Subject: Insect-sized hopping robot with flapping wings

Hello,

We are a university robotics laboratory. We need a tethered, flapping-wing hopping robot for experiments on loose and broken ground, where crawling robots of this size get stuck. We would build about ten a year, for ourselves and partner groups, each to order. Performance matters far more than cost; treat it as a premium instrument.

It should make repeated hops up to 200 mm high with up to 2 g of instruments aboard, and be steered in any direction from hop to hop. Without a load it should also be able to hold its height on its wings alone. The robot may weigh no more than 1.1 g without load, tether or parking aid. Apart from whatever it stands on and the tether, nothing may touch stones 15 mm high during the hardest landing.

Power and control stay off board. Our rack has four channels, each giving a sine of 0 to 1,925 V at 330 Hz and up to 6 mA peak to peak, with one shared return. All four together may draw 0.8 W. The rack takes a keyed five-way plug at 4 mm pitch. The tether must not pull tight at the top of a hop. Students will handle the robot, so tell us what protection the rack needs.

Our cameras follow 2 mm reflective balls; we need four, unevenly spaced. The robot will fall over often, and its resting wings should not take the fall. Between runs it must stand upright on the bench, under a clear cover 90 mm across and 75 mm tall inside. The wires may trail out under the rim.

We work indoors, in dry air at room temperature. We would like an hour of flapping from each robot before anything wears out.

Kind regards,
The laboratory

**Design reasoning**

**Throwing three grams with one gram of robot**

The payload decides the layout. With 2 g aboard the robot weighs about 29 mN, and wings on a one-gram machine will lift roughly 10 mN. So the wings can't carry the load. Something has to catch each landing and give it back, while the wings only replace what is lost and steer.

I take a passive telescopic leg in the centre. A fall from 200 mm ends at √(2 × 9.81 × 0.2) = 2 m/s. With 12.4 mm of spring travel added to the drop, the energy is 2.98 g × 9.81 × 0.212 m = 6.2 mJ. A short, stiff leg would be lighter, but 5 mm of travel needs 0.5 N/mm and ends at 2.5 N, all of it into thin glued sheet. A 72 N/m spring with 0.8 mm of preload stores 0.036 × (13.2² − 0.8²) = 6.25 mJ in 12.4 mm and ends at 0.95 N. Without a load, the same fall takes about 7 mm.

The spring is 304 wire, 0.2 mm thick, 2.5 mm outside, with 16 active coils. It pushes on a slider glued to a 1 × 53 mm pultruded carbon rod. The rod stands 33 mm below the case and would buckle at about 14 N (π² × 6,400 / (4 × 33²)), so it is safe. At full travel 20 mm is left under the case, which clears the stones.

The case, foot cap and slider are resin prints: ten sets a year don't pay for tooling, and the case needs windows, an inner stop ring and a spring pocket in one piece. The rod runs in two 1.2 mm bores, in the roof and the foot cap, nearly 19 mm from middle to middle.

**Half a millimetre has to become a wing stroke**

Four channels suggest four wings at 90 degrees, so that unequal lift tips the robot either way. Two wings would save about 0.32 g but halve the lift and leave one tilt axis uncontrolled.

The muscle must survive a 2 m/s landing. A piezo stack 5 mm long moves about 0.005 mm, and levers for a ratio of 100 don't fit. I choose a rolled dielectric elastomer: eleven 36 micron silicone layers with ten electrodes, wound to about 5.8 mm and fitted 5 mm long. Its section is 19 mm², so it weighs 19.2 × 5 × 1.15 = 110 mg and has a stiffness of 0.3 MPa × 19.2 / 5 = 1.15 N/mm. At 53 V/micron I estimate 0.6 N blocked, which is a sine of 0.3 N about its mean.

A flexure slider-crank turns this into the stroke. There are no pins at this size, only polyimide film between carbon skins, bare at the folds. With a crank of 0.5 mm, 0.51 mm of travel gives 2 × asin(0.255/0.5) = 61 degrees. A 1 mm crank would give only 30.

The folds must also be springs. At 330 Hz the wing's inertia, which I estimate at 222 mg mm², asks for 0.51 N mm at the ends of the stroke. The roll alone returns 0.15 N mm through that crank, and the missing 0.36 would take 0.7 N that the roll hasn't got. So the main film is 0.1 mm thick and 2.4 wide, with 1.7 mm folds: 2,800 × 0.0002 / 1.7 = 0.33 N mm/rad each. Two folds and the roll make 2 × 0.33 + 0.29 = 0.95 N mm/rad, and the wing resonates near 330 Hz. Folds 1.8 mm wide would bring that down to 300 Hz and leave about 0.2 N of inertia to the drive. With 0.12/0.5 = 0.24 N of air drag, a quarter cycle apart, it would add up to 0.3 N, which is all the drive there is. At 2.4 mm only the drag is left, and 0.06 N remains for the silicone's own loss.

The roll can only lengthen. I therefore glue the pushrods 0.09 mm back from where the strips lie flat, which rests the wing 10 degrees back, and the folds bend up to 34 degrees each way. The roll is cut 4.8 mm long; stretched to 5 it pulls 0.23 N and holds the folds there.

Two softer four-bars, in 0.025 mm film, guide the moving cap above and below the axis without sliding contact.

The wing is 14 mm long and reaches 5.9 mm below its pitch axis: polyester membrane between carbon frames, hung on 0.6 mm of free 0.025 mm polyimide along the leading edge. Air and inertia feather it, so pitch needs no drive.

**A narrow frame round a fat roll**

A box round the roll would be over 6 mm wide. Instead, each airframe is 2.94 mm wide and the roll bulges out through a window in each side plate. The plates are 0.16 mm carbon laminate, laser-cut, with 0.8 mm tabs in 0.2 mm slots, so they locate each other before glue. Cutting from sheet needs no tools at ten a year. Two cross plates, 5 mm apart, notch into the four airframes and hold the leg case.

Carbon conducts, so both roll caps and all pushrods are glass laminate. At the live end the silver paste stays more than 0.75 mm from the side plates, even with the cap 0.37 mm out. The lower cross plate is glass too, because the live connector lies on it, with each pad potted. Each moving cap gets its lead through a deep loop under the module, so that the stroke hardly strains the copper. Three live wires and the return are tied to a marker post, and the fourth live wire leaves under the body. All five run to the plug, with at least 30 mm to spare at the highest hop from the stand.

Two 0.5 × 75 mm carbon rods cross on top, beside the leg rod. Their ends reach 37.5 mm from the centre and a resting wing tip 29 mm, so in a fall the rods and the foot touch the table first. They also carry three of the four markers. Two of the modules have small landing feet.

The stand is a resin print with 39 mm feet. Its roof has a 1.2 mm bore, and a 4 mm funnel in the floor catches the rod.

**Putting it together**

Airframes come first, then the three transmissions of each. The actuator, its live rim already coated with silicone except in the two notches for the guides' pushrods, where no glue would hold on it, slides in from the side until its fixed cap's shoulders meet the side plate. The pushrods are glued next, with the moving cap drawn out 0.2 mm and the wing root held 10 degrees back, so glue takes up the scatter; it also fills the notches and covers the paste there. Then the wing goes in. Both cross plates, with the potted live connector between them, are pushed dry into the first module, and the other three modules on to the plates, which space them. Then all are glued. The leg enters from below until its roof meets the upper plate. Each live lug gets its silicone once its lead is in. Everything is glued, so a broken transmission can't be exchanged. I accept that for the mass it saves.

**Check against the brief**

- Ten a year: met; no piece needs a mould or die.
- 200 mm with 2 g: the spring holds 6.25 mJ against 6.2, with no reserve, and wire 1% thin costs it 4%, so it isn't shown to catch the fall. Its rate must be measured and the robot weighed before release, and a stiffer spring fitted if it falls short. I estimate that three tenths of the energy is lost per bounce, which needs 0.3 × 29.2 = 8.8 mN of lift over the climb. To be tested. There is no mount: the load is glued on, a quarter under each module.
- Holding height without load: to be tested, and the main risk. At 61 degrees the wing peaks at 10 m/s at its mean radius, and four wings give 7.3 mN times the lift coefficient. The weight is 9.6 mN, so the coefficient must reach 1.3, and more with the hanging wires and a broader foot. If the silicone's loss takes more than the 0.06 N left for it, the stroke shortens and the coefficient must be higher. The first module's lift should be measured before the rest are built.
- Steering: four separately driven wings; to be tested.
- Mass: 0.98 g by estimate, with the coating of the rims, which leaves 0.12 g for the broader foot; to be weighed with it.
- Stones: met, 20 mm against 15 on firm ground; on loose ground the broader foot may sink 5 mm at most.
- Loose ground: missed. 0.95 N drives a 1 mm rod into sand, so it needs a broader foot, sized by drop tests, and a stand to suit.
- Supply: 1,925 V at 330 Hz. Each roll is about 1.25 nF, hence 5 mA peak to peak: met with the wires as drawn. Longer ones add capacitance, so the current is to be measured again at their full length. Mechanical power is at most 4 × ½ × 0.3 N × 0.53 m/s = 0.32 W; the total is to be measured against 0.8 W.
- Plug: met, keyed, five ways at 4 mm. Tether length: met for hops near the stand; missed on longer trips, where the plug would have to be moved along, and it sits in your rack, so the wires must be lengthened to span your test ground.
- Protection: the rack needs a current limit, discharge resistors, a stop button and an interlock on an enclosure round the whole running area. A limit that lets the rolls run still allows a shock, and the rims of the moving contacts would be bare and live. So rims and lugs are coated with 0.2 mm of insulating silicone, which at 20 kV/mm holds 4 kV. A fall can scrape it, so it doesn't replace the interlock.
- Markers: four of 2 mm, but the post's and the second rod's are equally far from each of the other two within 0.5 mm, so cameras may swap them. The second rod's must be moved along it.
- Falls: once the robot lies still on a flat table, resting wings clear it. How far the blow bends the 0.5 mm rods is still to be worked out, with 2 g aboard, and thicker rods fitted if a wing would touch; a flapping wing, or one that falls over a stone, may be hit. Is that acceptable on your ground, or are wing guards worth their mass?
- Parking and cover: met with the bare rod. The stand's roof and socket hold the rod within 1 degree of upright, and the robot on it is 76 mm across and about 65 mm high. A broader foot won't pass that roof, so both are to be checked again on the new stand. The loose wires must be laid flat to pass under the rim.
- One hour: 1.2 million strokes, to be tested. Bending alone strains the main folds 0.1 × 0.59 / (2 × 1.7) = 1.7%. The push at the ends of the stroke, about 0.4 N on a fold bowed by 0.125 mm, adds 6 × 0.4 × 0.125 / (2,800 × 2.4 × 0.1²) = 0.45%. That makes 2.2%, and the wing hinge, at 66 degrees by the root, reaches 0.025 × 1.15 / (2 × 0.6) = 2.4%, against a yield of about 3%. Fatigue comes sooner than yield, so a fold that cracks within the hour must be made longer, and a main one also wider.
- Dry room air: met; from pole to pole a spark must cross 0.75 + 0.55 = 1.3 mm, which at 3 kV/mm holds 3.9 kV.
- Cost: not costed.

The model that follows has neither the broader foot with its stand nor the longer wires, and the silicone on the live rims and lugs isn't drawn. The foot, the marker's move, the spring's check and the sum for the guard rods' bending hold up its release; the wires wait only for the size of your ground.

design.py (build123d, millimetres) builds the pieces and their assembly, and ends with product, the parts list, where each made piece names the folder of its shop programs. Its other words: bodies: what moves as one, the first standing still; joins: how the copies of a body hold; joints: a tree, each at 0 in the pose drawn; stops: copies that meet at the end of a range; loops: pins that close a linkage; springs: their two ends; cables: drawn only; order: each copy with the way it comes from, and how far; show: about six seconds of the product at work; yearly: how many are made in a year; spec: the ratings, loads, sizes and flows of such a product; drives: what moves each axis; tools: tool points with their payload; balances: it walks, flies, swims or balances. Part 1 of 2:

FILE: design.py
"""Hopping microrobot: four flapping-wing modules round one sprung telescopic leg, parked in its stand."""
import math
from collections import defaultdict, namedtuple

from build123d import *


# ---- Sheet stock: what is ordered, and the nearest grade of the shop, whose speeds it is cut at
Stock = namedtuple("Stock", "order grade")
CARBON = Stock("high-modulus carbon-epoxy laminate, outer fibres along X", "phenolic laminate")     # 150 GPa, conducts
GLASS = Stock("insulating glass-epoxy laminate G10", "phenolic laminate")
POLYIMIDE = Stock("polyimide film", "PET")
POLYESTER = Stock("polyester film", "PET")
ELASTOMER = Stock("cast stack of silicone layers and nanotube electrodes", "silicone")
PLY = 0.16                      # airframe laminate
SKIN = 0.08                     # 70 micron carbon with its sheet adhesive
MEMBRANE = 0.002                # 1.5 micron polyester
SLOT = 0.2
TAB = 0.8
TAB_SLOT = TAB + SLOT
CORNER = 0.08                   # inside corners, as the beam leaves them, and the lead-in of slots and tabs
GLUE_GAP = 0.1                  # a side, where glue takes up the scatter of a print or of the soft roll

# ---- Stand
STAND_SPAN, STAND_W, STAND_FOOT_H, STAND_EDGE = 39, 6.4, 3, 0.3
STAND_H, STAND_WALL, STAND_ROOF, STAND_R = 20, 3, 2.2, 0.5
STAND_BORE, STAND_MOUTH = 1.2, 0.15     # the roof lets the rod lean 5.5 degrees
STAND_SOCKET, STAND_FUNNEL_D = 1.7, 4   # sunk in the floor of the arch; the funnel catches the rod at up to 6 degrees
STAND_TURN = -16

# ---- Leg
ROD_D, ROD_L, ROD_TIP = 1, 53, 0.15
ROD_Z = STAND_FOOT_H - STAND_SOCKET
GUIDE_BORE, GLUE_BORE, LEAD_IN = 1.2, 1.1, 0.1          # the rod runs in the roof and the foot cap
CASE_L, CASE_D, CASE_NECK_D, CASE_ROOF, CASE_TURN = 18.9, 4.7, 4.4, 0.9, 28
COLLAR_D, COLLAR_H, FOOT_CAP_H = 5, 0.7, 0.6
CASE_WINDOW, SEAT_WINDOW = 1.9, 1.5     # below and above the stop ring
CASE_BORE, KEYWAY_D = 2.8, 3.8          # the posts keep the coils inside the stop ring's bore
SEAT_BORE, STOP_RING_H = 3, 0.6         # a closed ring ties the posts; its flat underside meets 2.2 mm2 of the slider's keys
POCKET_D, POCKET_H = 2.7, 0.4           # seats the spring in the roof
PILOT_D, PILOT_FLATS = 2.6, 2           # centres and clocks the case in the upper cross plate
KEYED_H, REST_H, REST_D = 0.4, 0.6, 2.2     # the foot cap's keyed spigot ends below the slider's rest: the gutter between them traps the glue
SLIDE_PLAY, GLUE_PLAY = 0.2, 0.06
SLIDER_H, SPIGOT_D, SPIGOT_H = 0.6, 2, 0.8
LEG_STROKE, HOP_H = 8, 200
LEG_TRAVEL = 12.4                       # stores 6.25 mJ, the highest hop with 2 g aboard; the stop leaves 1 mm between the coils
SPRING_WIRE, SPRING_D, SPRING_COILS = 0.2, 2.5, 16      # 72 N/m
SPRING_L = CASE_L - CASE_ROOF + POCKET_H - REST_H - SLIDER_H
SPRING_FREE = SPRING_L + 0.8            # keeps the leg out under the robot and its load

# ---- Flexure four-bars; x runs outward from the airframe's inner edge
# Each strip is one laminate: skins with their folds cut out are pressed on to the film on dowels, and the strip is cut free afterwards
# The main folds are long and thick: they are also the springs that return the wing
CHEEK = 0.1                             # the wing root is two cheeks with a ply between them
FourBar = namedtuple("FourBar", "film fold core")       # thickness of the film, its bare length at the block, thickness of the block
MAIN = FourBar(0.1, 1.7, 2 * CHEEK + SLOT)              # a crank of 0.5: 2 rad/mm
GUIDE = FourBar(0.025, 0.7, 0.6)                        # soft beside the main one, over its whole width
MAIN_W = 2.4                            # of the main strips; at 1.8 the wing would resonate near 300 Hz and not at the drive's 330
LINK_W, GROUND_L, SHORT_L = 1.8, 0.55, 0.5              # the width is that of the guides' strips and the wing's root tab
COUPLER_L, COUPLER_FOLD = 0.3, 0.2      # between the push strip's two folds; bare film at the pusher
COUPLER_LEAN = 8                        # at the most
MOUNT_X = 7.95                          # where the ground links begin
REST_ANGLE, STROKE = 10, 68             # of the unpowered wing; its stroke over the roll's whole travel, at resonance
FLIGHT_STROKE = 61                      # at 330 Hz, at the most
# The roll only lengthens, so the pushrods are glued this far back from where the strips lie flat: the folds then bend equally both ways
PRESET = (MAIN.core + MAIN.film) * math.sin(math.radians(REST_ANGLE))
AMPLITUDE = (MAIN.core + MAIN.film) * math.sin(math.radians(STROKE / 2))
ACTUATOR_TRAVEL = (round(PRESET - AMPLITUDE, 2), round(PRESET + AMPLITUDE, 2))
PUSH_L = SHORT_L + COUPLER_FOLD + COUPLER_L             # from a push strip's inner end to its fold at the block
PUSH_X = MOUNT_X + GROUND_L - PRESET - PUSH_L
ANCHOR_L, ANCHOR_W = GROUND_L, 3 * PLY  # between the main ground link and its side plate
GUIDE_Z = 1.9                           # outer face of each guide's ground link
PUSHROD_W = 1.6

# ---- Airframe
MODULES, MODULE_R, AXIS_Z = 4, 4.4, 51.3
FRAME_L, FRAME_H, FRAME_END_H, FRAME_SLOPE = 8.4, 9, 8.1, 2.3
INNER_W = 2.62
FRAME_W = INNER_W + 2 * PLY
MAIN_Y = ANCHOR_W - INNER_W / 2         # outer face of the main ground link
WINDOW_X, WINDOW_L, WINDOW_H = 1.1, 6.4, 7
SCALLOP, SCALLOP_H = 0.35, 4.2
BACK_X, BACK_TAB_Z, BACK_HOLE = 0.66, 1.3, (1.6, 3.6)
FRONT_X, FRONT_TAB_PITCH = MOUNT_X - PLY, 2.9
FRONT_WINDOW_W, FRONT_WINDOW_H = 1.4, 6.6
DECK_Z, DECK_PITCH, DECK_WINDOW = 3.82, 2.2, (1.6, 1.8)
RIB_H = FRAME_H / 2 - DECK_Z - PLY
RIB_X = [(FRAME_L + way * DECK_PITCH) / 2 for way in (-1, 1)]
BAR_W = FRAME_L - MOUNT_X
CROSS_Z, CROSS_NOTCH, CROSS_TAB = 2.5, 0.45, 1.6
FOOT_L, FOOT_W, FOOT_LEAN, FOOT_AT = 3.2, 0.35, 15, (7.9, -3.1)
FOOTED = (2, 3)

# ---- Actuator: eleven silicone layers and ten nanotube electrodes in one strip, rolled up, with its tail bonded
# Roll (0.3 MPa, 1.15 N/mm) and folds (2.6 N/mm) resonate with the wing near 330 Hz: they carry its inertia, and the drive makes up drag and loss
ROLL_D, ROLL_L, ROLL_SHEET = 5.8, 5, 0.4
ROLL_FREE = ROLL_L - 0.2                                # fitted stretched, it holds the folds at the rest angle
ROLL_LAYERS, ELECTRODE_MARGIN = 11, 0.4                 # each electrode comes out at one end of the roll and stops short of the other, in turn
VOLTS = 1925
ACTUATOR_N, BLOCKED_N = 0.3, 0.6                        # estimated from 53 V/micron on 19 mm2
ACTUATOR_SPEED = 530                                    # mm/s: 0.51 mm at 330 Hz
ROLL_HALF_TURNS = 7
ROLL_GAP, ROLL_FLAT = 0.01, 0.02                        # between the turns, and between half turns
TAIL_TURN = -50                                         # the seam of the tail lies at the side, away from the airframe
ROLL_STEP = (ROLL_SHEET + ROLL_GAP) / 2
ROLL_RADII = [ROLL_D / 2 - ROLL_SHEET - ROLL_STEP * (ROLL_HALF_TURNS - 1.5 - k) for k in range(ROLL_HALF_TURNS)]
# Both caps insulate, so the carbon airframe touches neither pole: a spark would have to cross 0.75 at the live end and 0.55 at the fixed one
CAP_D, CAP_NOTCH = 6, 1
CAP_BORE = 2                                            # vents the roll, well clear of the paste and of the side plates' edges
CAP_NOSE, CAP_SHOULDER = 0.6, 0.3                       # the fixed cap slides between the window's edges until its shoulders meet the side plate
PASTE, PASTE_BORE = 0.04, 2.8                           # joins the electrodes to the lead, and the roll to its cap
LUG_D, LUG_R, LUG_ANGLE, LUG_HOLE = 1, 3.3, -45, 0.3    # the lead is glued through this hole and ends in the paste
ROLL_X = WINDOW_X + PLY + PASTE
CAP_X = ROLL_X + ROLL_L + PASTE
PUSHROD_L = PUSH_X + SHORT_L - CAP_X - PLY

# ---- Wing; x runs along the span from the root, y up from the pitch axis
WING_L, WING_X = 14, 0.2
SPAR_W, WING_RIB_W, RIB_ANGLE = 0.15, 0.13, 45
# The skins' outer plies run along the spars and the middle ply along the ribs
WING_CARBON = Stock(f"high-modulus carbon-epoxy laminate, three plies at 0, {-RIB_ANGLE} and 0 degrees to X", CARBON.grade)
# The film (0.085 N mm/rad) and the thin spar, which twists, give 0.06 in series: the air and the wing's inertia turn that through its whole pitch
HINGE_FILM, HINGE_GAP = 0.025, 0.6
SPAR_UNDER = HINGE_GAP / 2
SPAR_TOP = SPAR_UNDER + SPAR_W
SPAR_TAB_TOP, SPAR_TAB_END = 0.8, 1.9
CHEEK_KNEE, CHEEK_END = 0.75, 1.85
ROOT_KNEE = (0.1, -2)
WING_RIBS = [(3.5, 7.3), (9.7, 4.1)]    # where each leaves the spar, and its length
ROOT_RIB_L, ROOT_RIB_W, ROOT_FILLET = 4.7, 0.35, 0.4
TIP_GUSSET = 0.4
WING_BELLY = (6.5, -5.9)
PITCH = 66                              # each way at the full stroke

# ---- Centre
CROSS_R, CROSS_HALF_W, CROSS_BAR, CROSS_HUB_D = MODULE_R + BACK_X, 1.9, 0.5, 5.5
BOARD, BOARD_R = 0.2, 0.5               # both connectors are thin copper-clad laminate
GROUND_D, GROUND_HOLE, GROUND_PAD_R = 5.9, 1.6, 1.9
LIVE_D, LIVE_ARM_R, LIVE_ARM_W, LIVE_PAD_R = 6.7, 4.8, 2.2, 3.7
POTTING_D, POTTING_H = 2, 0.6           # resin over each live pad insulates it and anchors its two wires
CASE_TOP = AXIS_Z + CROSS_Z - PLY / 2
CASE_Z = CASE_TOP - CASE_L
LOWER_Z = AXIS_Z - CROSS_Z - PLY / 2
SLIDER_Z = CASE_Z + REST_H
LIVE_PAD_Z, GROUND_PAD_Z = LOWER_Z + PLY + BOARD, CASE_TOP + PLY + BOARD

# ---- Guard rods and markers
GUARD_D, GUARD_L, GUARD_TIP = 0.5, 75, 0.05
GUARD_OFFSET = (FRAME_W - GUARD_D) / 2  # along a side plate, clear of the rising leg rod
GUARD_Z = AXIS_Z + FRAME_H / 2 + GUARD_D / 2
GUARD_TILT = math.degrees(math.atan(GUARD_D / (MODULE_R + RIB_X[1] + PLY / 2 + GUARD_OFFSET)))
POST_L, POST_R, POST_Z = 10, 12.2, 52.5
BEAD_R, BEAD_D, BEAD_H = MODULE_R + FRAME_L / 2, 1.1, 2                 # drops of glue carry the raised end of the second rod
POST_BEAD_D, BEAD_HOLE = 1.4, GUARD_D - 0.01
TIP_BEAD_D = 0.9
TIE_Z, TIE_TURN = 60.9, -45             # a drop of glue ties the tether to the post, under its marker
MARKER_D, MARKER_SEAT = 2, 0.2
MARKER_X = (11, -21.5)

# ---- Wires: 43 gauge copper, 0.056, with a heavy red enamel for 2 kV
WIRE_D, WIRE_LANE, PAD_SHIFT, TIE_LANE = 0.1, (0.1, 0.1, 0.07), 0.25, 0.07
# A deep loop under the module, in its frame: the cap's stroke strains the copper 0.04%, and the loop rings at 480 Hz, well above the drive
LIVE_LEAD = [(-1.2, 3.1, -1.6), (-0.1, 3.5, -2.4), (0.8, 3.4, -5.3), (3.6, 3, -7.3), (6.6, 2.5, -5.7), (7.4, 2.3, -3.1)]
GROUND_LEAD = [(-1.7, -1.9, 3.7), (-0.2, -2.3, 2.9)]
# The tether falls from the marker post in two strands and lies loose on the table; each wire is at least 30 longer than the highest hop takes
TETHER_FALL = [(-6.3, -11.5, 62), (-10.4, -11.5, 59.2), (-12.4, -11.5, 55), (-12.3, -11.5, 45), (-12.6, -11.8, 37.7)]
TETHER_FORK = (-15.4, -13, 31.5)
HIGH_ARCH = [(-0.3, -13, 62.2), (-0.8, -12.4, 64.1), (-2.6, -11.7, 64.5), *TETHER_FALL]
LOW_ARCH = [(-0.9, -13.2, 61.5), (-3.4, -12.3, 62.2), *((x, y - 0.3, z - 0.2) for x, y, z in TETHER_FALL)]
UNDER_BODY = [(-3.9, -4, 49.5), (-5.6, -5.2, 46), (-10, -8, 41)]
BEHIND_STAND = [(-47, -18, 0.4), (-45, 2, 2), (-42, 15, 6.5), (-38, 25, 3.5), (-30, 33, 0.6), (-18, 37, 0.6)]
FIRST_STRAND = [(-11.8, -17, 20), (-6, -23, 10), (-4.7, -26, 6.3), (-2.5, -31, 1), (-4.5, -34, 1), (-7, -33, 8), (-11, -31, 13.5), (-16.5, -29, 16),
                (-25.5, -28, 12.5), (-34.5, -29, 8.5), (-39, -30, 3), (-43, -27, 0.7), *BEHIND_STAND,
                (0, 38, 0.6), (13, 35, 1), (18, 31, 6), (25, 29, 9.8), (32.5, 28.3, 12.5), (38.5, 30.5, 11.3), (42, 30, 7.3), (44, 24, 1.5), (48, 21, 0.5)]
SECOND_STRAND = [(-22, -14, 23), (-26, -18, 15.5), (-26.3, -23, 9), (-18, -27, 5.4), (-10, -31, 2.5), (-11, -36, 0.6), (-20, -38, 0.3), (-38, -33, 0.3),
                 *BEHIND_STAND, (-11, 40, 4.5), (-4, 41, 8.5), (8, 41, 8.8), (22, 36, 5.5), (38, 20, 0.5), (47, 17, 0.3)]
TETHERS = [     # pad's diagonal, way to the tie, corner in the tie, way on to the fork, strand, lane in the strand
    (45, [(2.9, 0.5, 58.6), (3, -6, 59)], (1, 1), HIGH_ARCH, FIRST_STRAND, 1),
    (135, [(-2, -1, 58.2), (1.2, -7.5, 60.2)], (-1, 1), HIGH_ARCH, FIRST_STRAND, -1),
    (315, [(2.7, -4.6, 57.6), (3, -8.5, 59.3)], (1, -1), HIGH_ARCH, FIRST_STRAND, 0),
    (225, UNDER_BODY, None, [], SECOND_STRAND, 2),
]
GROUND_TETHER = (225, [(-0.9, -2.6, 55.2), (0.4, -5.5, 58.2), (2, -8.8, 60.2)], (-1, -1), LOW_ARCH, SECOND_STRAND, 3)
# The tether's plug for the amplifiers
WAYS, WAY_PITCH, WAY_D, WAY_DEPTH = 5, 4, 1, 5
PLUG_L, PLUG_T, PLUG_KEY, PLUG_AT, PLUG_TURN = 8, 3, 0.8, (61, 30), 41

FLOOR = (Align.CENTER, Align.CENTER, Align.MIN)
FROM_LEFT = (Align.MIN, Align.CENTER)


def slanted(start, length, angle):
    return (start[0] + length * math.cos(math.radians(angle)), start[1] + length * math.sin(math.radians(angle)))


def near(sketch, *points):
    """The corners of a sketch that lie nearest to these points."""
    return [sketch.vertices().sort_by_distance((*point, 0))[0] for point in points]


def strip(length, width, thickness):
    with BuildPart() as part:
        with BuildSketch():
            Rectangle(length, width, align=FROM_LEFT)
        extrude(amount=thickness)
    return part.part


def rod(diameter, length, tip):
    with BuildPart() as part:
        Cylinder(diameter / 2, length, align=FLOOR)
        chamfer(part.edges().filter_by(GeomType.CIRCLE), tip)
    return part.part


def keyed_disc(disc_d, key_w, key_d):
    """A disc with four keys: the section of the cage's hollow, and of what goes into it."""
    with BuildSketch(mode=Mode.PRIVATE) as section:
        Rectangle(key_d, key_w)
        Rectangle(key_w, key_d)
        Circle(key_d / 2, mode=Mode.INTERSECT)
        Circle(disc_d / 2)
    return section.sketch


def round_edges(part, diameter):
    return [e for e in part.edges().filter_by(GeomType.CIRCLE) if abs(e.radius - diameter / 2) < 1e-4]


def pilot_outline(play=0):
    with BuildSketch(mode=Mode.PRIVATE) as outline:
        Circle((PILOT_D + play) / 2)
        Rectangle(PILOT_FLATS + play, 2 * PILOT_D, mode=Mode.INTERSECT)
    return outline.sketch


def slot_mouth():
    """The lead-in of a slot that opens toward -x at the origin."""
    with BuildSketch(mode=Mode.PRIVATE) as mouth:
        Polygon((0, SLOT / 2 + CORNER), (0, -SLOT / 2 - CORNER), (CORNER, -SLOT / 2), (CORNER, SLOT / 2), align=None)
    return mouth.sketch


# ======== Stand and leg
def make_stand():
    with BuildPart() as part:
        with BuildSketch() as feet:
            Rectangle(STAND_SPAN, STAND_W)
            Rectangle(STAND_W, STAND_SPAN)
            fillet(feet.vertices().sort_by_distance((0, 0, 0))[4:], STAND_EDGE)
        extrude(amount=STAND_FOOT_H)
        with BuildSketch(Plane.XY.offset(STAND_FOOT_H)):
            RectangleRounded(STAND_W + 2 * STAND_WALL, STAND_W, STAND_R)
        extrude(amount=STAND_H - STAND_FOOT_H)
        fillet(part.edges().group_by(Axis.Z)[-1], STAND_EDGE)
        with BuildSketch(Plane.XZ) as arch:
            with Locations((0, STAND_FOOT_H)):
                Rectangle(STAND_W, STAND_H - STAND_FOOT_H - STAND_ROOF, align=(Align.CENTER, Align.MIN))
            fillet(arch.vertices().group_by(Axis.Y)[-1], STAND_R)
        extrude(amount=STAND_W / 2, both=True, mode=Mode.SUBTRACT)
        with Locations((0, 0, STAND_H)):
            Hole(STAND_BORE / 2, STAND_H - ROD_Z)
        for z, edge in ((STAND_H, STAND_MOUTH), (STAND_FOOT_H, (STAND_FUNNEL_D - STAND_BORE) / 2)):
            chamfer([e for e in round_edges(part, STAND_BORE) if round(e.arc_center.Z, 3) == z], edge)
    return part.part


def make_leg_case():
    stop, roof = REST_H + SLIDER_H + LEG_TRAVEL, CASE_L - CASE_ROOF
    with BuildPart() as part:
        Cylinder(COLLAR_D / 2, COLLAR_H, align=FLOOR)
        Cylinder(CASE_D / 2, LOWER_Z - GLUE_GAP - CASE_Z, align=FLOOR)
        Cylinder(CASE_NECK_D / 2, CASE_L, align=FLOOR)
        chamfer(part.edges().group_by(Axis.Z)[-1], LEAD_IN)
        extrude(pilot_outline(), CASE_L + PLY)
        chamfer(part.edges().group_by(Axis.Z)[-1], CORNER)
        extrude(keyed_disc(CASE_BORE, CASE_WINDOW, KEYWAY_D), COLLAR_H, mode=Mode.SUBTRACT)
        chamfer(part.faces().sort_by(Axis.Z)[0].inner_wires()[0].edges(), LEAD_IN)
        extrude(Pos(0, 0, COLLAR_H) * keyed_disc(CASE_BORE, CASE_WINDOW, 2 * COLLAR_D), stop - COLLAR_H, mode=Mode.SUBTRACT)
        with Locations((0, 0, stop)):
            Cylinder(SEAT_BORE / 2, STOP_RING_H, align=FLOOR, mode=Mode.SUBTRACT)
        extrude(Pos(0, 0, stop + STOP_RING_H) * keyed_disc(SEAT_BORE, SEAT_WINDOW, 2 * COLLAR_D), roof - stop - STOP_RING_H, mode=Mode.SUBTRACT)
        with Locations((0, 0, roof)):
            Cylinder(POCKET_D / 2, POCKET_H, align=FLOOR, mode=Mode.SUBTRACT)
        chamfer(min(round_edges(part, POCKET_D), key=lambda e: e.arc_center.Z), LEAD_IN)
        Hole(GUIDE_BORE / 2)
        chamfer(round_edges(part, GUIDE_BORE), LEAD_IN)
    return part.part


def make_foot_cap():
    play = 2 * GLUE_GAP
    with BuildPart() as part:
        Cylinder(COLLAR_D / 2, FOOT_CAP_H, align=FLOOR)
        chamfer(part.edges().filter_by(GeomType.CIRCLE), LEAD_IN)
        extrude(keyed_disc(CASE_BORE - play, CASE_WINDOW - play, KEYWAY_D - play), FOOT_CAP_H + KEYED_H)
        chamfer([e for e in round_edges(part, KEYWAY_D - play) if e.arc_center.Z > FOOT_CAP_H + LEAD_IN], LEAD_IN)
        Cylinder(REST_D / 2, FOOT_CAP_H + REST_H, align=FLOOR)
        Hole(GUIDE_BORE / 2)
        chamfer(round_edges(part, GUIDE_BORE), LEAD_IN)
    return part.part


def make_slider():
    with BuildPart() as part:
        Cylinder(SPIGOT_D / 2, SLIDER_H + SPIGOT_H, align=FLOOR)
        chamfer(part.edges().group_by(Axis.Z)[-1], LEAD_IN)
        extrude(keyed_disc(CASE_BORE - SLIDE_PLAY, CASE_WINDOW - SLIDE_PLAY, KEYWAY_D - SLIDE_PLAY), SLIDER_H)  # keys run in the windows
        Hole(GLUE_BORE / 2)
        chamfer(min(round_edges(part, GLUE_BORE), key=lambda e: e.arc_center.Z), LEAD_IN)
    return part.part


def make_leg_rod():
    return rod(ROD_D, ROD_L, ROD_TIP)


def make_leg_spring():
    with BuildPart() as part:
        Cylinder(SPRING_D / 2, SPRING_L, align=FLOOR)
        Hole(SPRING_D / 2 - SPRING_WIRE)
    return part.part


# ======== Airframe: twelve plates, tabbed into I-beams
def make_side_plate():
    with BuildPart() as part:
        with BuildSketch():
            with BuildLine():
                Polyline((0, SCALLOP_H / 2), (0, FRAME_END_H / 2), (FRAME_SLOPE, FRAME_H / 2), (FRAME_L - FRAME_SLOPE, FRAME_H / 2),
                         (FRAME_L, FRAME_END_H / 2), (FRAME_L, 0))
                mirror(about=Plane.XZ)
                ThreePointArc((0, SCALLOP_H / 2), (SCALLOP, 0), (0, -SCALLOP_H / 2))
            make_face()
            with Locations((WINDOW_X + WINDOW_L / 2, 0)):
                RectangleRounded(WINDOW_L, WINDOW_H, CORNER, mode=Mode.SUBTRACT)
            with Locations((FRAME_L / 2, 0)):
                with GridLocations(DECK_PITCH, 2 * DECK_Z + PLY, 3, 2):                 # deck tabs
                    SlotOverall(TAB_SLOT, SLOT, mode=Mode.SUBTRACT)
                with GridLocations(DECK_PITCH, FRAME_H, 2, 2):                          # cross ribs
                    Rectangle(SLOT, 2 * RIB_H, mode=Mode.SUBTRACT)
            with Locations((FRONT_X + PLY / 2, 0)), GridLocations(0, FRONT_TAB_PITCH, 1, 3):
                SlotOverall(TAB_SLOT, SLOT, rotation=90, mode=Mode.SUBTRACT)
            with Locations((BACK_X + PLY / 2, 0)), GridLocations(0, 2 * BACK_TAB_Z, 1, 2):
                SlotOverall(TAB_SLOT, SLOT, rotation=90, mode=Mode.SUBTRACT)
            with Locations((FRAME_L, 0)), GridLocations(0, 2 * GUIDE_Z - PLY, 1, 2):    # guide bars
                Rectangle(2 * BAR_W, SLOT, mode=Mode.SUBTRACT)
            with GridLocations(0, 2 * CROSS_Z, 1, 2):                                   # cross plates
                Rectangle(2 * CROSS_NOTCH, SLOT, mode=Mode.SUBTRACT)
                add(slot_mouth(), mode=Mode.SUBTRACT)
        extrude(amount=PLY)
    return part.part


def make_deck():
    with BuildPart() as part:
        with BuildSketch():
            with Locations((BACK_X + PLY, 0)):
                Rectangle(FRONT_X - BACK_X - PLY, INNER_W, align=FROM_LEFT)
            with Locations((FRAME_L / 2, 0)), GridLocations(DECK_PITCH, 0, 3, 1):
                Rectangle(TAB, FRAME_W)
                RectangleRounded(*DECK_WINDOW, CORNER, mode=Mode.SUBTRACT)
        extrude(amount=PLY)
    return part.part


def make_front_plate():
    with BuildPart() as part:
        with BuildSketch():
            Rectangle(INNER_W, FRAME_END_H)
            with GridLocations(0, FRONT_TAB_PITCH, 1, 3):
                Rectangle(FRAME_W, TAB)
            Rectangle(FRONT_WINDOW_W, FRONT_WINDOW_H, mode=Mode.SUBTRACT)
            with GridLocations(0, FRONT_WINDOW_H / 2 + GUIDE_Z + SLOT, 1, 2):           # room for the guides' push strips
                RectangleRounded(LINK_W + SLOT, FRONT_WINDOW_H / 2 - GUIDE_Z - SLOT, CORNER, mode=Mode.SUBTRACT)
        extrude(amount=PLY)
    return part.part


def make_back_plate():
    with BuildPart() as part:
        with BuildSketch():
            Rectangle(INNER_W, FRAME_END_H)
            with GridLocations(0, 2 * BACK_TAB_Z, 1, 2):
                Rectangle(FRAME_W, TAB)
            RectangleRounded(*BACK_HOLE, CORNER, mode=Mode.SUBTRACT)
            with GridLocations(0, 2 * CROSS_Z, 1, 2):                                   # tabs of the cross plates
                SlotOverall(CROSS_TAB + SLOT, SLOT, mode=Mode.SUBTRACT)
        extrude(amount=PLY)
    return part.part


def make_cross_rib():
    return strip(RIB_H, FRAME_W, PLY)


def make_guide_bar():
    return strip(BAR_W, FRAME_W, PLY)


def make_landing_foot():
    return strip(FOOT_L, FOOT_W, PLY)


# ======== Actuator
def make_actuator_roll():
    """A spiral of half turns about two centres, hollow inside."""
    with BuildPart() as part:
        with BuildSketch():
            for k, radius in enumerate(ROLL_RADII):
                way = (-1) ** k
                with BuildSketch(mode=Mode.PRIVATE) as half_turn:
                    with Locations(Location((way * ROLL_FLAT / 2, way * ROLL_STEP / 2), 90 - 90 * way)):
                        Circle(radius + ROLL_SHEET)
                        Circle(radius, mode=Mode.SUBTRACT)
                        Rectangle(ROLL_D, 2 * ROLL_D, align=FROM_LEFT, mode=Mode.INTERSECT)
                        with Locations((-ROLL_FLAT, -radius - ROLL_SHEET / 2)):
                            Rectangle(ROLL_FLAT, ROLL_SHEET, align=FROM_LEFT)
                add(half_turn.sketch)
        extrude(amount=ROLL_L)
    return part.part


def cap_outline(inset=0):
    with BuildSketch(mode=Mode.PRIVATE) as outline:
        Circle(CAP_D / 2 - inset)
        with PolarLocations(LUG_R / 2, 1, LUG_ANGLE):
            SlotCenterToCenter(LUG_R, LUG_D - 2 * inset)
        fillet(near(outline, *(slanted((0, 0), CAP_D / 2 - inset, LUG_ANGLE + way * 10) for way in (-1, 1))), 2 * CORNER)
    return outline.sketch


def make_end_contact():
    with BuildPart() as part:       # spread wet on the roll's end and the cap's lug, inside the cap's rim; drawn and fitted as a ring
        extrude(cap_outline((CAP_D - ROLL_D) / 2), PASTE)
        Hole(PASTE_BORE / 2)
    return part.part


def make_end_cap():
    with BuildPart() as part:
        with BuildSketch():
            add(cap_outline())
            RectangleRounded(PLY + 2 * GLUE_GAP, TAB + 2 * GLUE_GAP, CORNER, mode=Mode.SUBTRACT)        # main pushrod
            with GridLocations(0, 2 * (GUIDE_Z + pushrod_z(GUIDE) - GLUE_GAP) + CAP_NOTCH, 1, 2):       # guide pushrods
                RectangleRounded(TAB + 2 * GLUE_GAP, CAP_NOTCH, CORNER, mode=Mode.SUBTRACT)
            with PolarLocations(LUG_R, 1, LUG_ANGLE):
                Circle(LUG_HOLE / 2, mode=Mode.SUBTRACT)
        extrude(amount=PLY)
    return part.part


def make_fixed_cap():
    with BuildPart() as part:
        with BuildSketch() as outline:
            with Locations((-FRAME_W / 2, 0)):
                Rectangle(FRAME_W + CAP_NOSE, WINDOW_H - GLUE_GAP, align=FROM_LEFT)                     # the window's edges centre and clock it
            chamfer(outline.vertices().group_by(Axis.X)[-1], CAP_NOSE - LEAD_IN)
            with Locations((-(FRAME_W + CAP_SHOULDER) / 2, 0)):
                Rectangle(CAP_SHOULDER, WINDOW_H + 2 * CAP_SHOULDER)
            add(cap_outline())
            Circle(CAP_BORE / 2, mode=Mode.SUBTRACT)
            with PolarLocations(LUG_R, 1, LUG_ANGLE):
                Circle(LUG_HOLE / 2, mode=Mode.SUBTRACT)
        extrude(amount=PLY)
    return part.part


def make_pushrod():
    with BuildPart() as part:
        with BuildSketch():
            Rectangle(PUSHROD_L, PUSHROD_W, align=FROM_LEFT)
            Rectangle(2 * PLY, TAB)
        extrude(amount=PLY)
    return part.part


# ======== Transmissions: film strips, stiffened by skins everywhere but at the folds
def crank(bar):
    return bar.core + bar.film


def tilt(bar, travel=0):
    """Of the block, back from where its strips lie flat."""
    return math.degrees(math.asin((PRESET - travel) / crank(bar)))


def pushrod_z(bar):
    """From the ground link's outer face to the pushrod."""
    return 2 * SKIN + bar.film + crank(bar) * math.cos(math.radians(tilt(bar)))


def fold_radius(bar):
    """Of the film's middle, as it sits."""
    return bar.fold / 2 / math.tan(math.radians(tilt(bar) / 2))


def flexure(bar, straight, width=LINK_W):
    """A strip of film about the middle of its fold at the block. It is flat when free, and drawn as the preset bends it."""
    start, half = -straight - bar.fold / 2, bar.film / 2
    tip = slanted((0, 0), bar.fold / 2 + SHORT_L, tilt(bar))
    knee = half * math.tan(math.radians(tilt(bar) / 2))
    with BuildPart() as part:
        with BuildSketch(Plane.XZ) as section:
            Polygon((start, -half), (knee, -half), slanted(tip, half, tilt(bar) - 90), slanted(tip, half, tilt(bar) + 90), (-knee, half), (start, half),
                    align=None)
            fillet(near(section, (knee, -half)), fold_radius(bar) + half)
            fillet(near(section, (-knee, half)), fold_radius(bar) - half)
        extrude(amount=width / 2, both=True)
    return part.part


def make_ground_flexure():
    return flexure(MAIN, GROUND_L, MAIN_W)


def make_push_flexure():
    return flexure(MAIN, PUSH_L, MAIN_W)


def make_guide_ground_flexure():
    return flexure(GUIDE, GROUND_L)


def make_guide_push_flexure():
    return flexure(GUIDE, PUSH_L)


def make_ground_link():
    return strip(GROUND_L, MAIN_W, SKIN)


def make_short_link():
    return strip(SHORT_L, MAIN_W, SKIN)


def make_coupler_link():
    return strip(COUPLER_L, MAIN_W, SKIN)


def make_guide_ground_link():
    return strip(GROUND_L, LINK_W, SKIN)


def make_guide_short_link():
    return strip(SHORT_L, LINK_W, SKIN)


def make_guide_coupler_link():
    return strip(COUPLER_L, LINK_W, SKIN)


def make_link_block():
    return strip(SHORT_L, LINK_W, GUIDE.core)


def make_anchor_block():
    return strip(ANCHOR_L, MAIN_W, ANCHOR_W)


def make_root_ply():
    return strip(SHORT_L, MAIN_W, SLOT)


def make_root_cheek():
    with BuildPart() as part:
        with BuildSketch() as outline:
            Polygon((-SHORT_L, -MAIN_W / 2), (0, -MAIN_W / 2), (0, SPAR_UNDER), (CHEEK_END, SPAR_UNDER),
                    (CHEEK_END, SPAR_TOP), (CHEEK_KNEE, LINK_W / 2), (0, MAIN_W / 2), (-SHORT_L, MAIN_W / 2), align=None)
            fillet(near(outline, (0, SPAR_UNDER)), 2 * CORNER)
        extrude(amount=CHEEK)
    return part.part


# ======== Wing: one laminate of skin, hinge film, membrane and skin, cut free after pressing
def spar_outline():
    """The leading edge with its root tab."""
    tab_x = -WING_X
    with BuildSketch(mode=Mode.PRIVATE) as outline:
        Polygon((tab_x, SPAR_UNDER), (WING_L, SPAR_UNDER), (WING_L, SPAR_TOP), (SPAR_TAB_END, SPAR_TOP), (SPAR_TAB_TOP, LINK_W / 2),
                (tab_x, LINK_W / 2), align=None)
        fillet(near(outline, (SPAR_TAB_END, SPAR_TOP)), CORNER)
    return outline.sketch


def make_wing_spar():
    with BuildPart() as part:
        extrude(spar_outline(), SKIN)
    return part.part


def hinge_outline():
    with BuildSketch(mode=Mode.PRIVATE) as outline:
        add(spar_outline())
        Rectangle(WING_L, 2 * SPAR_TOP, align=FROM_LEFT)
        fillet(near(outline, (0, SPAR_UNDER)), CORNER)
    return outline.sketch


def make_wing_hinge():
    with BuildPart() as part:
        extrude(hinge_outline(), HINGE_FILM)
    return part.part


def membrane_outline():
    root_tip = slanted(ROOT_KNEE, ROOT_RIB_L, -RIB_ANGLE)
    mid_tip, outer_tip = (slanted((x, -SPAR_TOP + SPAR_W / 2), length, -RIB_ANGLE) for x, length in WING_RIBS)
    with BuildSketch(mode=Mode.PRIVATE) as outline:
        with BuildLine():
            Polyline((WING_L, -SPAR_TOP), (WING_L, -SPAR_UNDER), (0, -SPAR_UNDER), (0, -SPAR_TOP), ROOT_KNEE, root_tip)
            belly = ThreePointArc(root_tip, WING_BELLY, mid_tip)
            flank = TangentArc(mid_tip, outer_tip, tangent=belly % 1)
            TangentArc(outer_tip, (WING_L, -SPAR_TOP), tangent=flank % 1)
        make_face()
    return outline.sketch


def rib_outline():
    """The lower spar with its ribs, which run on past the wing's edge into the sheet until the wing is cut free."""
    root_tip = slanted(ROOT_KNEE, WING_L, -RIB_ANGLE)
    inner_tip = slanted(root_tip, WING_RIB_W, 90 - RIB_ANGLE)
    inner_knee = slanted(inner_tip, (inner_tip[0] - ROOT_RIB_W) / math.cos(math.radians(RIB_ANGLE)), 180 - RIB_ANGLE)
    with BuildSketch(mode=Mode.PRIVATE) as outline:
        with Locations((0, -SPAR_TOP + SPAR_W / 2)):
            Rectangle(WING_L, SPAR_W, align=FROM_LEFT)
        Polygon((0, -SPAR_TOP), ROOT_KNEE, root_tip, inner_tip, inner_knee, (ROOT_RIB_W, -SPAR_TOP), align=None)
        Polygon((WING_L - TIP_GUSSET, -SPAR_TOP), (WING_L, -SPAR_TOP - TIP_GUSSET), (WING_L, -SPAR_TOP), align=None)
        for x, _ in WING_RIBS:
            with Locations(Location((x, -SPAR_TOP + SPAR_W / 2), -RIB_ANGLE)):
                Rectangle(WING_L, WING_RIB_W, align=FROM_LEFT)
        fillet(near(outline, (ROOT_RIB_W, -SPAR_TOP), inner_knee, (WING_L - TIP_GUSSET, -SPAR_TOP)), ROOT_FILLET)
        fillet(near(outline, *((x + way * WING_RIB_W + SPAR_W / 2, -SPAR_TOP) for x, _ in WING_RIBS for way in (-1, 1))), 1.5 * CORNER)
    return outline.sketch


def make_wing_frame():
    with BuildPart() as part:
        with BuildSketch():
            add(rib_outline())
            add(membrane_outline(), mode=Mode.INTERSECT)
        extrude(amount=SKIN)
    return part.part


def make_wing_membrane():
    with BuildPart() as part:
        extrude(membrane_outline(), MEMBRANE, dir=(0, 0, 1))
    return part.part


# ======== Centre
def cross_plate(hole):
    """Connecting bars from module to module, on four spokes."""
    def octagon(inset):
        reach, half = CROSS_R - inset, CROSS_HALF_W - inset * math.tan(math.radians(22.5))
        return [tuple(Vector(reach, way * half).rotate(Axis.Z, 90 * k))[:2] for k in range(MODULES) for way in (-1, 1)]

    with BuildPart() as part:
        with BuildSketch(mode=Mode.PRIVATE) as windows:
            Polygon(*octagon(CROSS_BAR), align=None)
            Circle(CROSS_HUB_D / 2, mode=Mode.SUBTRACT)
            with PolarLocations(0, MODULES):
                Rectangle(CROSS_R, CROSS_BAR, align=FROM_LEFT, mode=Mode.SUBTRACT)
            fillet(windows.vertices(), 2 * CORNER)
        with BuildSketch(mode=Mode.PRIVATE) as tab:
            Rectangle(2 * PLY, CROSS_TAB)
            chamfer(tab.vertices(), CORNER)
        with BuildSketch():
            Polygon(*octagon(0), align=None)
            add(windows.sketch, mode=Mode.SUBTRACT)
            add(hole, mode=Mode.SUBTRACT)
            with PolarLocations(CROSS_R, MODULES):
                add(tab.sketch)                                                         # into the back plate
                with GridLocations(0, INNER_W + PLY, 1, 2):                             # halved into the side plates
                    Rectangle(2 * (BACK_X - CROSS_NOTCH), SLOT, mode=Mode.SUBTRACT)
                    add(slot_mouth(), rotation=180, mode=Mode.SUBTRACT)
        extrude(amount=PLY)
    return part.part


def make_upper_cross_plate():
    return cross_plate(Rot(0, 0, CASE_TURN) * pilot_outline(GLUE_GAP))


def make_lower_cross_plate():
    """Of glass laminate: the live connector lies on it."""
    return cross_plate(Circle(CASE_NECK_D / 2 + GLUE_GAP))


def make_ground_connector():
    with BuildPart() as part:
        Cylinder(GROUND_D / 2, BOARD, align=FLOOR)
        Hole(GROUND_HOLE / 2)
    return part.part


def make_live_connector():
    with BuildPart() as part:
        with BuildSketch() as outline:
            for turn in (45, -45):
                Rectangle(2 * LIVE_ARM_R, LIVE_ARM_W, rotation=turn)
            Rectangle(CROSS_R - GLUE_PLAY, INNER_W - GLUE_GAP, align=FROM_LEFT)         # between the first module's side plates: it clocks the pads
            chamfer(outline.vertices().group_by(Axis.X)[-1], LEAD_IN)
            fillet([v for v in outline.vertices() if LIVE_D / 4 < math.hypot(v.X, v.Y) and v.X < MODULE_R], BOARD_R)
            Circle(LIVE_D / 2)
            fillet([v for v in outline.vertices() if abs(math.hypot(v.X, v.Y) - LIVE_D / 2) < 1e-4], BOARD_R)
            Circle(CASE_NECK_D / 2 + GLUE_GAP, mode=Mode.SUBTRACT)
        extrude(amount=BOARD)
    return part.part


def make_potting_drop():
    radius = (POTTING_D ** 2 / 4 + POTTING_H ** 2) / (2 * POTTING_H)
    with BuildPart() as part:
        with Locations((0, 0, POTTING_H - radius)):
            Sphere(radius)
        split(bisect_by=Plane.XY)
    return part.part


def make_tether_plug():
    with BuildPart() as part:
        with BuildSketch(Plane.YZ):
            RectangleRounded(WAYS * WAY_PITCH, PLUG_T, STAND_EDGE)
            with Locations((WAY_PITCH / 2, PLUG_T / 2)):
                Rectangle(PLUG_KEY, 2 * PLUG_KEY)                                       # off centre, so that it goes in one way only
        extrude(amount=PLUG_L)
        with Locations(Plane.YZ.offset(PLUG_L)), GridLocations(WAY_PITCH, 0, WAYS, 1):
            CounterSinkHole(WAY_D / 2, WAY_D / 2 + STAND_EDGE, WAY_DEPTH, 90)
    return part.part


def make_guard_rod():
    return rod(GUARD_D, GUARD_L, GUARD_TIP)


def make_marker_post():
    return rod(GUARD_D, POST_L, GUARD_TIP)


def second_guard_z(y):
    """The second rod lies across the first and slopes down on to the far module."""
    return GUARD_Z + GUARD_D - (y + GUARD_OFFSET) * math.tan(math.radians(GUARD_TILT))


def make_rod_bead():
    rise = second_guard_z(-BEAD_R) - AXIS_Z - FRAME_H / 2
    with BuildPart() as part:
        with BuildSketch(Plane.XZ):
            with Locations((0, -rise / 2)):
                Ellipse(BEAD_D / 2, BEAD_H / 2)
            split(bisect_by=Plane.YZ)
        revolve(axis=Axis.Z)
        Cylinder(GUARD_D / 2, 2 * BEAD_D, rotation=(90 - GUARD_TILT, 0, 0), mode=Mode.SUBTRACT)
        with Locations((GUARD_D / 2 - PLY / 2, 0, -rise)):
            Box(PLY, 2 * BEAD_D, BEAD_H, align=(Align.CENTER, Align.CENTER, Align.MAX), mode=Mode.SUBTRACT)
    return part.part


def make_post_bead():
    with BuildPart() as part:
        with Locations((GUARD_D / 2, 0, -GUARD_D / 2)):
            Sphere(POST_BEAD_D / 2)
        Cylinder(BEAD_HOLE / 2, 3 * BEAD_D, rotation=(90 - GUARD_TILT, 0, 0), mode=Mode.SUBTRACT)
        with Locations((GUARD_D, 0)):
            Cylinder(BEAD_HOLE / 2, 3 * BEAD_D, mode=Mode.SUBTRACT)
    return part.part


def make_tip_bead():
    with BuildPart() as part:
        Sphere(TIP_BEAD_D / 2)
        Cylinder(GUARD_D / 2, TIP_BEAD_D, align=(Align.CENTER, Align.CENTER, Align.MAX), mode=Mode.SUBTRACT)
    return part.part


def make_post_marker():
    with BuildPart() as part:
        Sphere(MARKER_D / 2)
        Cylinder((GUARD_D + GLUE_PLAY) / 2, MARKER_D, align=(Align.CENTER, Align.CENTER, Align.MAX), mode=Mode.SUBTRACT)
    return part.part


def make_marker():
    with BuildPart() as part:
        with Locations((0, 0, MARKER_D / 2 + GUARD_D / 2 - MARKER_SEAT)):
            Sphere(MARKER_D / 2)
        Cylinder(GUARD_D / 2, MARKER_D, rotation=(0, 90, 0), mode=Mode.SUBTRACT)       # bedded on its rod
    return part.part


# ======== Layout: each copy's place, body and glue joints
PLACES, BODIES, JOINS = defaultdict(list), defaultdict(list, stand=[]), []
JOINTS, LOOPS, DRIVES, ORDER = [], [], [], []
X, Y, Z = Vector(1, 0, 0), Vector(0, 1, 0), Vector(0, 0, 1)
UPRIGHT = Rot(90, 0, 0)         # a flat piece stands along the module; its thickness runs to -y
ACROSS = Plane.YZ.location      # a flat piece stands across the module; its thickness runs outward


def place(piece, at, body, *glued_to):
    PLACES[piece].append(at)
    copy = f"{piece}-{len(PLACES[piece])}"
    BODIES[body].append(copy)
    glue(copy, *glued_to)
    return copy


def glue(copy, *others):
    JOINS.extend([copy, other, "glue"] for other in others)


def point(frame, *xyz):
    return [round(v, 4) for v in (frame * Pos(*xyz)).position]


def way(frame, direction):
    return [round(v, 6) for v in (frame * Pos(direction)).position - frame.position]


def put(copies, frame=None, direction=None, travel=3):
    step = {"put": [copies] if isinstance(copies, str) else list(copies)}
    return step | {"from": way(frame, direction), "travel": travel} if frame else step


def group(name, *steps):
    ORDER.append({"group": name, "steps": list(steps)})
    return "@" + name


def lay_airframe(n, m):
    left = place("Side plate", m * Pos(0, FRAME_W / 2) * UPRIGHT, "body")
    right = place("Side plate", m * Pos(0, -INNER_W / 2) * UPRIGHT, "body")
    front = place("Front plate", m * Pos(FRONT_X, 0) * ACROSS, "body", left, right)
    back = place("Back plate", m * Pos(BACK_X, 0) * ACROSS, "body", left, right)
    decks, ribs, bars = [], [], []      # ribs and bars are also glued in the side plates' notches
    for half in (m, m * Rot(180, 0, 0)):
        decks.append(place("Deck", half * Pos(0, 0, DECK_Z), "body", left, right, front, back))
        ribs.append([place("Cross rib", half * Pos(x + PLY / 2, 0, DECK_Z + PLY) * Rot(0, -90, 0), "body", decks[-1]) for x in RIB_X])
        bars.append(place("Guide bar", half * Pos(MOUNT_X, 0, GUIDE_Z - PLY), "body", front))
    anchor = place("Anchor block", m * Pos(MOUNT_X, MAIN_Y) * UPRIGHT, "body", right, front)
    feet = [place("Landing foot", m * Pos(FOOT_AT[0], y, FOOT_AT[1]) * UPRIGHT * Rot(0, 0, FOOT_LEAN - 90), "body", side)
            for y, side in ((FRAME_W / 2 + PLY, left), (-FRAME_W / 2, right)) if n in FOOTED]
    whole = group(f"airframe {n}", put(left), put(decks, m, -Y), put([front, back], m, -Y), put(right, m, -Y),
                  put(ribs[0], m, Z), put(ribs[1], m, -Z), put([*bars, anchor], m, X), *(put(foot, m, side) for foot, side in zip(feet, (Y, -Y))))
    return whole, (left, right), back, anchor, bars


def block_frame(f, bar):
    """On the block's axis, in the middle of the ground strip's fold, and tilted with the block."""
    return f * Pos(MOUNT_X + GROUND_L + bar.fold / 2, 0, SKIN + bar.film / 2) * Rot(0, -tilt(bar), 0)

def lay_four_bar(name, f, bar, films, core, mount, pusher, cap):
    """One slider-crank in the frame f: z runs from the ground strip through the block to the push strip and its pushrod."""
    coupler, block = f"{name} coupler", block_frame(f, bar)
    ground_fold, push_fold = (block * Pos(0, 0, z) * Rot(0, tilt(bar), 0) for z in (0, crank(bar)))
    under, over = -bar.film / 2 - SKIN, bar.film / 2
    ground_x, push_x, coupler_x = (-bar.fold / 2 - length for length in (GROUND_L, PUSH_L, COUPLER_L))
    ground_link, short_link, coupler_link = (("Ground link", "Short link", "Coupler link") if bar is MAIN else
                                             ("Guide ground link", "Guide short link", "Guide coupler link"))
    ground = place(films[0], ground_fold, "body", core[0])
    below = [place(ground_link, ground_fold * Pos(ground_x, 0, under), "body", ground, mount),
             place(short_link, block * Pos(bar.fold / 2, 0, under), name, ground, core[0])]
    above = place(ground_link, ground_fold * Pos(ground_x, 0, over), "body", ground)
    push = place(films[1], push_fold, pusher, core[-1])
    inner, outer = ([place(short_link, push_fold * Pos(push_x, 0, z), pusher, push), place(coupler_link, push_fold * Pos(coupler_x, 0, z), coupler, push)]
                    for z in (under, over))
    glue(inner[1], outer[1])        # skin to skin and skin to block, the bond runs through the film between them
    outer.append(place(short_link, block * Pos(bar.fold / 2, 0, crank(bar) + over), name, push, core[-1]))
    pushrod = place("Pushrod", f * Pos(CAP_X + PLY, 0, pushrod_z(bar)), pusher, outer[0], cap)
    back, forth = (tilt(bar) - tilt(bar, travel) for travel in ACTUATOR_TRAVEL)
    axis = way(f, Y)
    JOINTS.append({"name": name, "type": "hinge", "on": "body", "moves": name, "at": point(ground_fold, 0, 0, 0), "axis": axis,
                   "range": [math.floor(back), math.ceil(forth)], "flexes": ground})
    JOINTS.append({"name": coupler, "type": "hinge", "on": name, "moves": coupler, "at": point(push_fold, 0, 0, 0), "axis": axis,
                   "range": [-math.ceil(forth), COUPLER_LEAN - math.floor(back)], "flexes": push})
    # The loop closes at the push strip's other fold: there is no pin
    LOOPS.append({"between": [coupler, pusher], "at": point(push_fold, coupler_x - COUPLER_FOLD / 2, 0, 0), "axis": axis})
    # All links of one face go on as one sheet, in register on the dowels; they are listed one by one
    ground_strip = group(f"{name} ground strip", put(ground), *(put(skin, f, -Z) for skin in below), put(above, f, Z))
    push_strip = group(f"{name} push strip", put(push), *(put(skin, f, -Z) for skin in inner), *(put(skin, f, Z) for skin in outer))
    return ground_strip, push_strip, pushrod


def lay_wing(n, root, cheeks):
    stroke, wing = f"stroke {n}", f"wing {n}"
    w = root * Pos(WING_X, 0) * UPRIGHT
    hinge = place("Wing hinge", w * Pos(0, 0, -HINGE_FILM / 2), stroke)
    faces = (HINGE_FILM / 2, -HINGE_FILM / 2 - SKIN)
    spars = [place("Wing spar", w * Pos(0, 0, z), stroke, hinge, cheek) for z, cheek in zip(faces, cheeks)]
    front = place("Wing frame", w * Pos(0, 0, faces[0]), wing, hinge)
    # The two frames are bonded through the hinge film, and the membrane lies between them rather than on their outside
    rear = place("Wing frame", w * Pos(0, 0, faces[1] - MEMBRANE), wing, hinge, front)
    membrane = place("Wing membrane", w * Pos(0, 0, -HINGE_FILM / 2 - MEMBRANE), wing, rear)
    JOINTS.append({"name": f"pitch {n}", "type": "hinge", "on": stroke, "moves": wing, "at": point(w, WING_L / 2, 0, 0), "axis": way(w, X),
                   "range": [-PITCH, PITCH], "flexes": hinge, "holds_by": "load"})
    return group(wing, put(hinge), put([spars[0], front], w, Z), put(membrane, w, -Z), put([spars[1], rear], w, -Z))


def lay_module(n, m):
    pusher, stroke = f"pusher {n}", f"stroke {n}"
    airframe, sides, back, anchor, bars = lay_airframe(n, m)

    lug_up = m * Rot(180, 0, 0)
    fixed_cap = place("Fixed cap", lug_up * Pos(WINDOW_X, 0) * ACROSS, "body", *sides)
    fixed_contact = place("End contact", lug_up * Pos(ROLL_X - PASTE, 0) * ACROSS, "body", fixed_cap)
    roll = place("Actuator roll", m * Pos(ROLL_X, 0) * ACROSS * Rot(0, 0, TAIL_TURN), "body", fixed_contact)
    live_contact = place("End contact", m * Pos(ROLL_X + ROLL_L, 0) * ACROSS, pusher, roll)
    live_cap = place("End cap", m * Pos(CAP_X, 0) * ACROSS, pusher, live_contact)
    actuator = group(f"actuator {n}", put(roll), put(fixed_contact, m, -X), put(live_contact, m, X), put(fixed_cap, m, -X), put(live_cap, m, X))
    # The roll does not bend: the voltage lengthens it, and it springs back
    JOINTS.append({"name": f"actuator {n}", "type": "slide", "on": "body", "moves": pusher, "at": point(m, ROLL_X + ROLL_L / 2, 0, 0), "axis": way(m, X),
                   "range": list(ACTUATOR_TRAVEL), "flexes": roll})
    DRIVES.append({"joint": f"actuator {n}", "by": [roll, live_cap], "rated": ACTUATOR_N, "peak": BLOCKED_N, "speed": ACTUATOR_SPEED})

    f = m * Pos(0, MAIN_Y) * Rot(-90, 0, 0)
    root = block_frame(f, MAIN) * Pos(MAIN.fold / 2 + SHORT_L, 0, crank(MAIN) / 2) * UPRIGHT
    ply = place("Root ply", root * Pos(-SHORT_L, SLOT / 2) * UPRIGHT, stroke)
    cheeks = [place("Root cheek", root * Pos(0, y) * UPRIGHT, stroke, ply) for y in (-SLOT / 2, SLOT / 2 + CHEEK)]
    wing_root = group(f"wing root {n}", put(ply), put(cheeks[0], root, -Y), put(cheeks[1], root, Y))
    ground_strip, push_strip, pushrod = lay_four_bar(stroke, f, MAIN, ("Ground flexure", "Push flexure"), cheeks, anchor, pusher, live_cap)
    linkages = [group(f"main transmission {n}", put(wing_root), put(ground_strip, f, -Z), put(push_strip, f, Z))]
    pushrods = [pushrod]

    for name, half, bar in ((f"upper guide {n}", m, bars[0]), (f"lower guide {n}", m * Rot(180, 0, 0), bars[1])):
        f = half * Pos(0, 0, GUIDE_Z)
        core = place("Link block", block_frame(f, GUIDE) * Pos(GUIDE.fold / 2, 0, GUIDE.film / 2), name)
        ground_strip, push_strip, pushrod = lay_four_bar(name, f, GUIDE, ("Guide ground flexure", "Guide push flexure"), [core], bar, pusher, live_cap)
        linkages.append(group(name, put(core), put(ground_strip, f, -Z), put(push_strip, f, Z)))
        pushrods.append(pushrod)

    wing = lay_wing(n, root, cheeks)
    whole = group(f"module {n}", put(airframe), *(put(linkage, m, X, 5) for linkage in linkages), put(actuator, m, Y, 8),
                  put(pushrods, m, X, 8), put(wing, root, X, 5))
    return whole, sides, back


WORLD = Location()
LEG = Rot(0, 0, CASE_TURN)
MODULE_FRAMES = [Rot(0, 0, 360 / MODULES * k) * Pos(MODULE_R, 0, AXIS_Z) for k in range(MODULES)]

stand = place("Stand", Rot(0, 0, STAND_TURN), "stand")
leg_rod = place("Leg rod", Pos(0, 0, ROD_Z), "foot")
slider = place("Slider", LEG * Pos(0, 0, SLIDER_Z), "foot", leg_rod)
leg_case = place("Leg case", LEG * Pos(0, 0, CASE_Z), "body")
foot_cap = place("Foot cap", LEG * Pos(0, 0, CASE_Z - FOOT_CAP_H), "body", leg_case)
leg_spring = place("Leg spring", Pos(0, 0, SLIDER_Z + SLIDER_H), "body")
lower_plate = place("Lower cross plate", Pos(0, 0, LOWER_Z), "body", leg_case)
upper_plate = place("Upper cross plate", Pos(0, 0, CASE_TOP), "body", leg_case)
live_board = place("Live connector", Pos(0, 0, LOWER_Z + PLY), "body", lower_plate)
ground_board = place("Ground connector", Pos(0, 0, CASE_TOP + PLY), "body", upper_plate)
drops = [place("Potting drop", Rot(0, 0, 90 * k + 45) * Pos(LIVE_PAD_R, 0, LIVE_PAD_Z), "body", live_board) for k in range(MODULES)]
PLUG = Pos(*PLUG_AT, PLUG_T / 2) * Rot(0, 0, PLUG_TURN)
plug = place("Tether plug", PLUG, "stand")
# The robot lifts out of the stand and is then free in all six ways; the hop is only the vertical one
JOINTS.append({"name": "hop", "type": "slide", "on": "stand", "moves": "foot", "at": [0, 0, STAND_H], "axis": [0, 0, 1], "range": [0, HOP_H], "comes_out": True})
JOINTS.append({"name": "leg", "type": "slide", "on": "foot", "moves": "body", "at": [0, 0, SLIDER_Z], "axis": [0, 0, -1], "range": [0, LEG_TRAVEL]})
plunger = group("plunger", put(leg_rod), put(slider, WORLD, Z, 25))
leg = group("leg", put(leg_case), put(leg_spring, WORLD, -Z, 20), put(plunger, WORLD, -Z, 25), put(foot_cap, WORLD, -Z, 36))

modules, module_sides, module_backs = zip(*(lay_module(k + 1, m) for k, m in enumerate(MODULE_FRAMES)))
for back in module_backs:
    glue(back, lower_plate, upper_plate)        # the cross plates are also glued in the side plates' notches

ALONG_X = Rot(0, 90, 0) * Pos(0, 0, -GUARD_L / 2)
FIRST_GUARD = Pos(0, -GUARD_OFFSET, GUARD_Z)
SECOND_GUARD = Pos(GUARD_OFFSET, -GUARD_OFFSET, GUARD_Z + GUARD_D) * Rot(-GUARD_TILT, 0, 0) * Pos(0, GUARD_OFFSET) * Rot(0, 0, 90)
first_guard = place("Guard rod", FIRST_GUARD * ALONG_X, "body", module_sides[0][1], module_sides[2][0])
second_guard = place("Guard rod", SECOND_GUARD * ALONG_X, "body", module_sides[1][1])
POST = Pos(FRAME_W / 2 + GUARD_D / 2, -POST_R, POST_Z)
TIE = POST * Pos(0, 0, TIE_Z - POST_Z) * Rot(0, 0, TIE_TURN) * Pos(-GUARD_D, 0)
post = place("Marker post", POST, "body", module_sides[3][0])
beads = [place("Rod bead", Pos(GUARD_OFFSET, -BEAD_R, second_guard_z(-BEAD_R)), "body", second_guard, module_sides[3][0]),
         place("Post bead", Pos(GUARD_OFFSET, -POST_R, second_guard_z(-POST_R)), "body", second_guard, post),
         place("Post bead", TIE, "body", post),
         place("Post bead", Pos(GUARD_OFFSET, -GUARD_OFFSET, GUARD_Z + GUARD_D) * Rot(0, 90, 0), "body", first_guard, second_guard),
         place("Tip bead", FIRST_GUARD * ALONG_X * Pos(0, 0, GUARD_L), "body", first_guard)]
markers = [place("Post marker", POST * Pos(0, 0, POST_L), "body", post),
           *(place("Marker", FIRST_GUARD * Pos(x, 0), "body", first_guard) for x in MARKER_X),
           place("Marker", SECOND_GUARD * Pos(MARKER_X[0], 0), "body", second_guard)]

# The wires are bonded and potted while the connector lies open. The modules' slots then space and clock the cross plates, dry, before any glue is
# put to them, and the leg goes into the finished flight unit from below, until its roof meets the upper plate
connector = group("potted connector", put(live_board), put(drops) | {"in_place": "poured"})
flight_unit = group("flight unit", put(modules[0]), put(lower_plate, WORLD, -X, 5), put(connector, WORLD, Z, 10), put(upper_plate, WORLD, -X, 5),
                    *(put(module, m, X, 5) for module, m in zip(modules[1:], MODULE_FRAMES[1:])))
robot = group("robot", put(flight_unit), put(leg, WORLD, -Z, 12), put(ground_board, WORLD, Z, 5),
              put(first_guard, WORLD, Z, 5), put(second_guard, WORLD, Z, 5), put(post, WORLD, Z, 10), put(beads) | {"in_place": "poured"}, put(markers, WORLD, Z, 5))
ORDER += [put(stand), put(robot, WORLD, Z, 25), put(plug, WORLD, Z, 5)]


def wire(*stops):
    """A wire through stops (body, point) or (body, point, direction); where none is given it runs on smoothly."""
    spots = [Vector(*stop[1]) for stop in stops]
    through = []
    for k, (body, spot, *given) in enumerate(stops):
        runs = [(spots[i + 1] - spots[i]).normalized() for i in (k - 1, k) if 0 <= i < len(spots) - 1]
        direction = Vector(*given[0]) if given else sum(runs, Vector())
        through.append([body, [round(v, 3) for v in spot], [round(v, 3) for v in direction.normalized()]])
    return {"d": WIRE_D, "finish": "#b8301e paint", "through": through}


def pad(radius, angle, z):
    return (*slanted((0, 0), radius, angle), z)


def tether(start, to_tie, corner, to_fork, strand, lane):
    """From a pad through the tie to the table, side by side with the others of its strand, and into its own way of the plug."""
    def beside(spots):
        return [tuple(v + lane * step for v, step in zip(spot, WIRE_LANE)) for spot in spots]

    tied = [("body", point(TIE, corner[0] * TIE_LANE, y, corner[1] * TIE_LANE), way(TIE, -Y)) for y in (GUARD_D, -GUARD_D)] if corner else []
    return wire(("body", start, Z), *(("body", spot) for spot in to_tie), *tied, *(("body", spot) for spot in beside([*to_fork, TETHER_FORK, strand[0]])),
                *(("stand", spot) for spot in beside(strand[1:])), ("stand", point(PLUG, 0, (1 - lane) * WAY_PITCH, 0), way(PLUG, X)))


LUG = slanted((0, 0), LUG_R, LUG_ANGLE)
CABLES = []     # a spot of glue beside each ground pad relieves its wire; those spots are not drawn
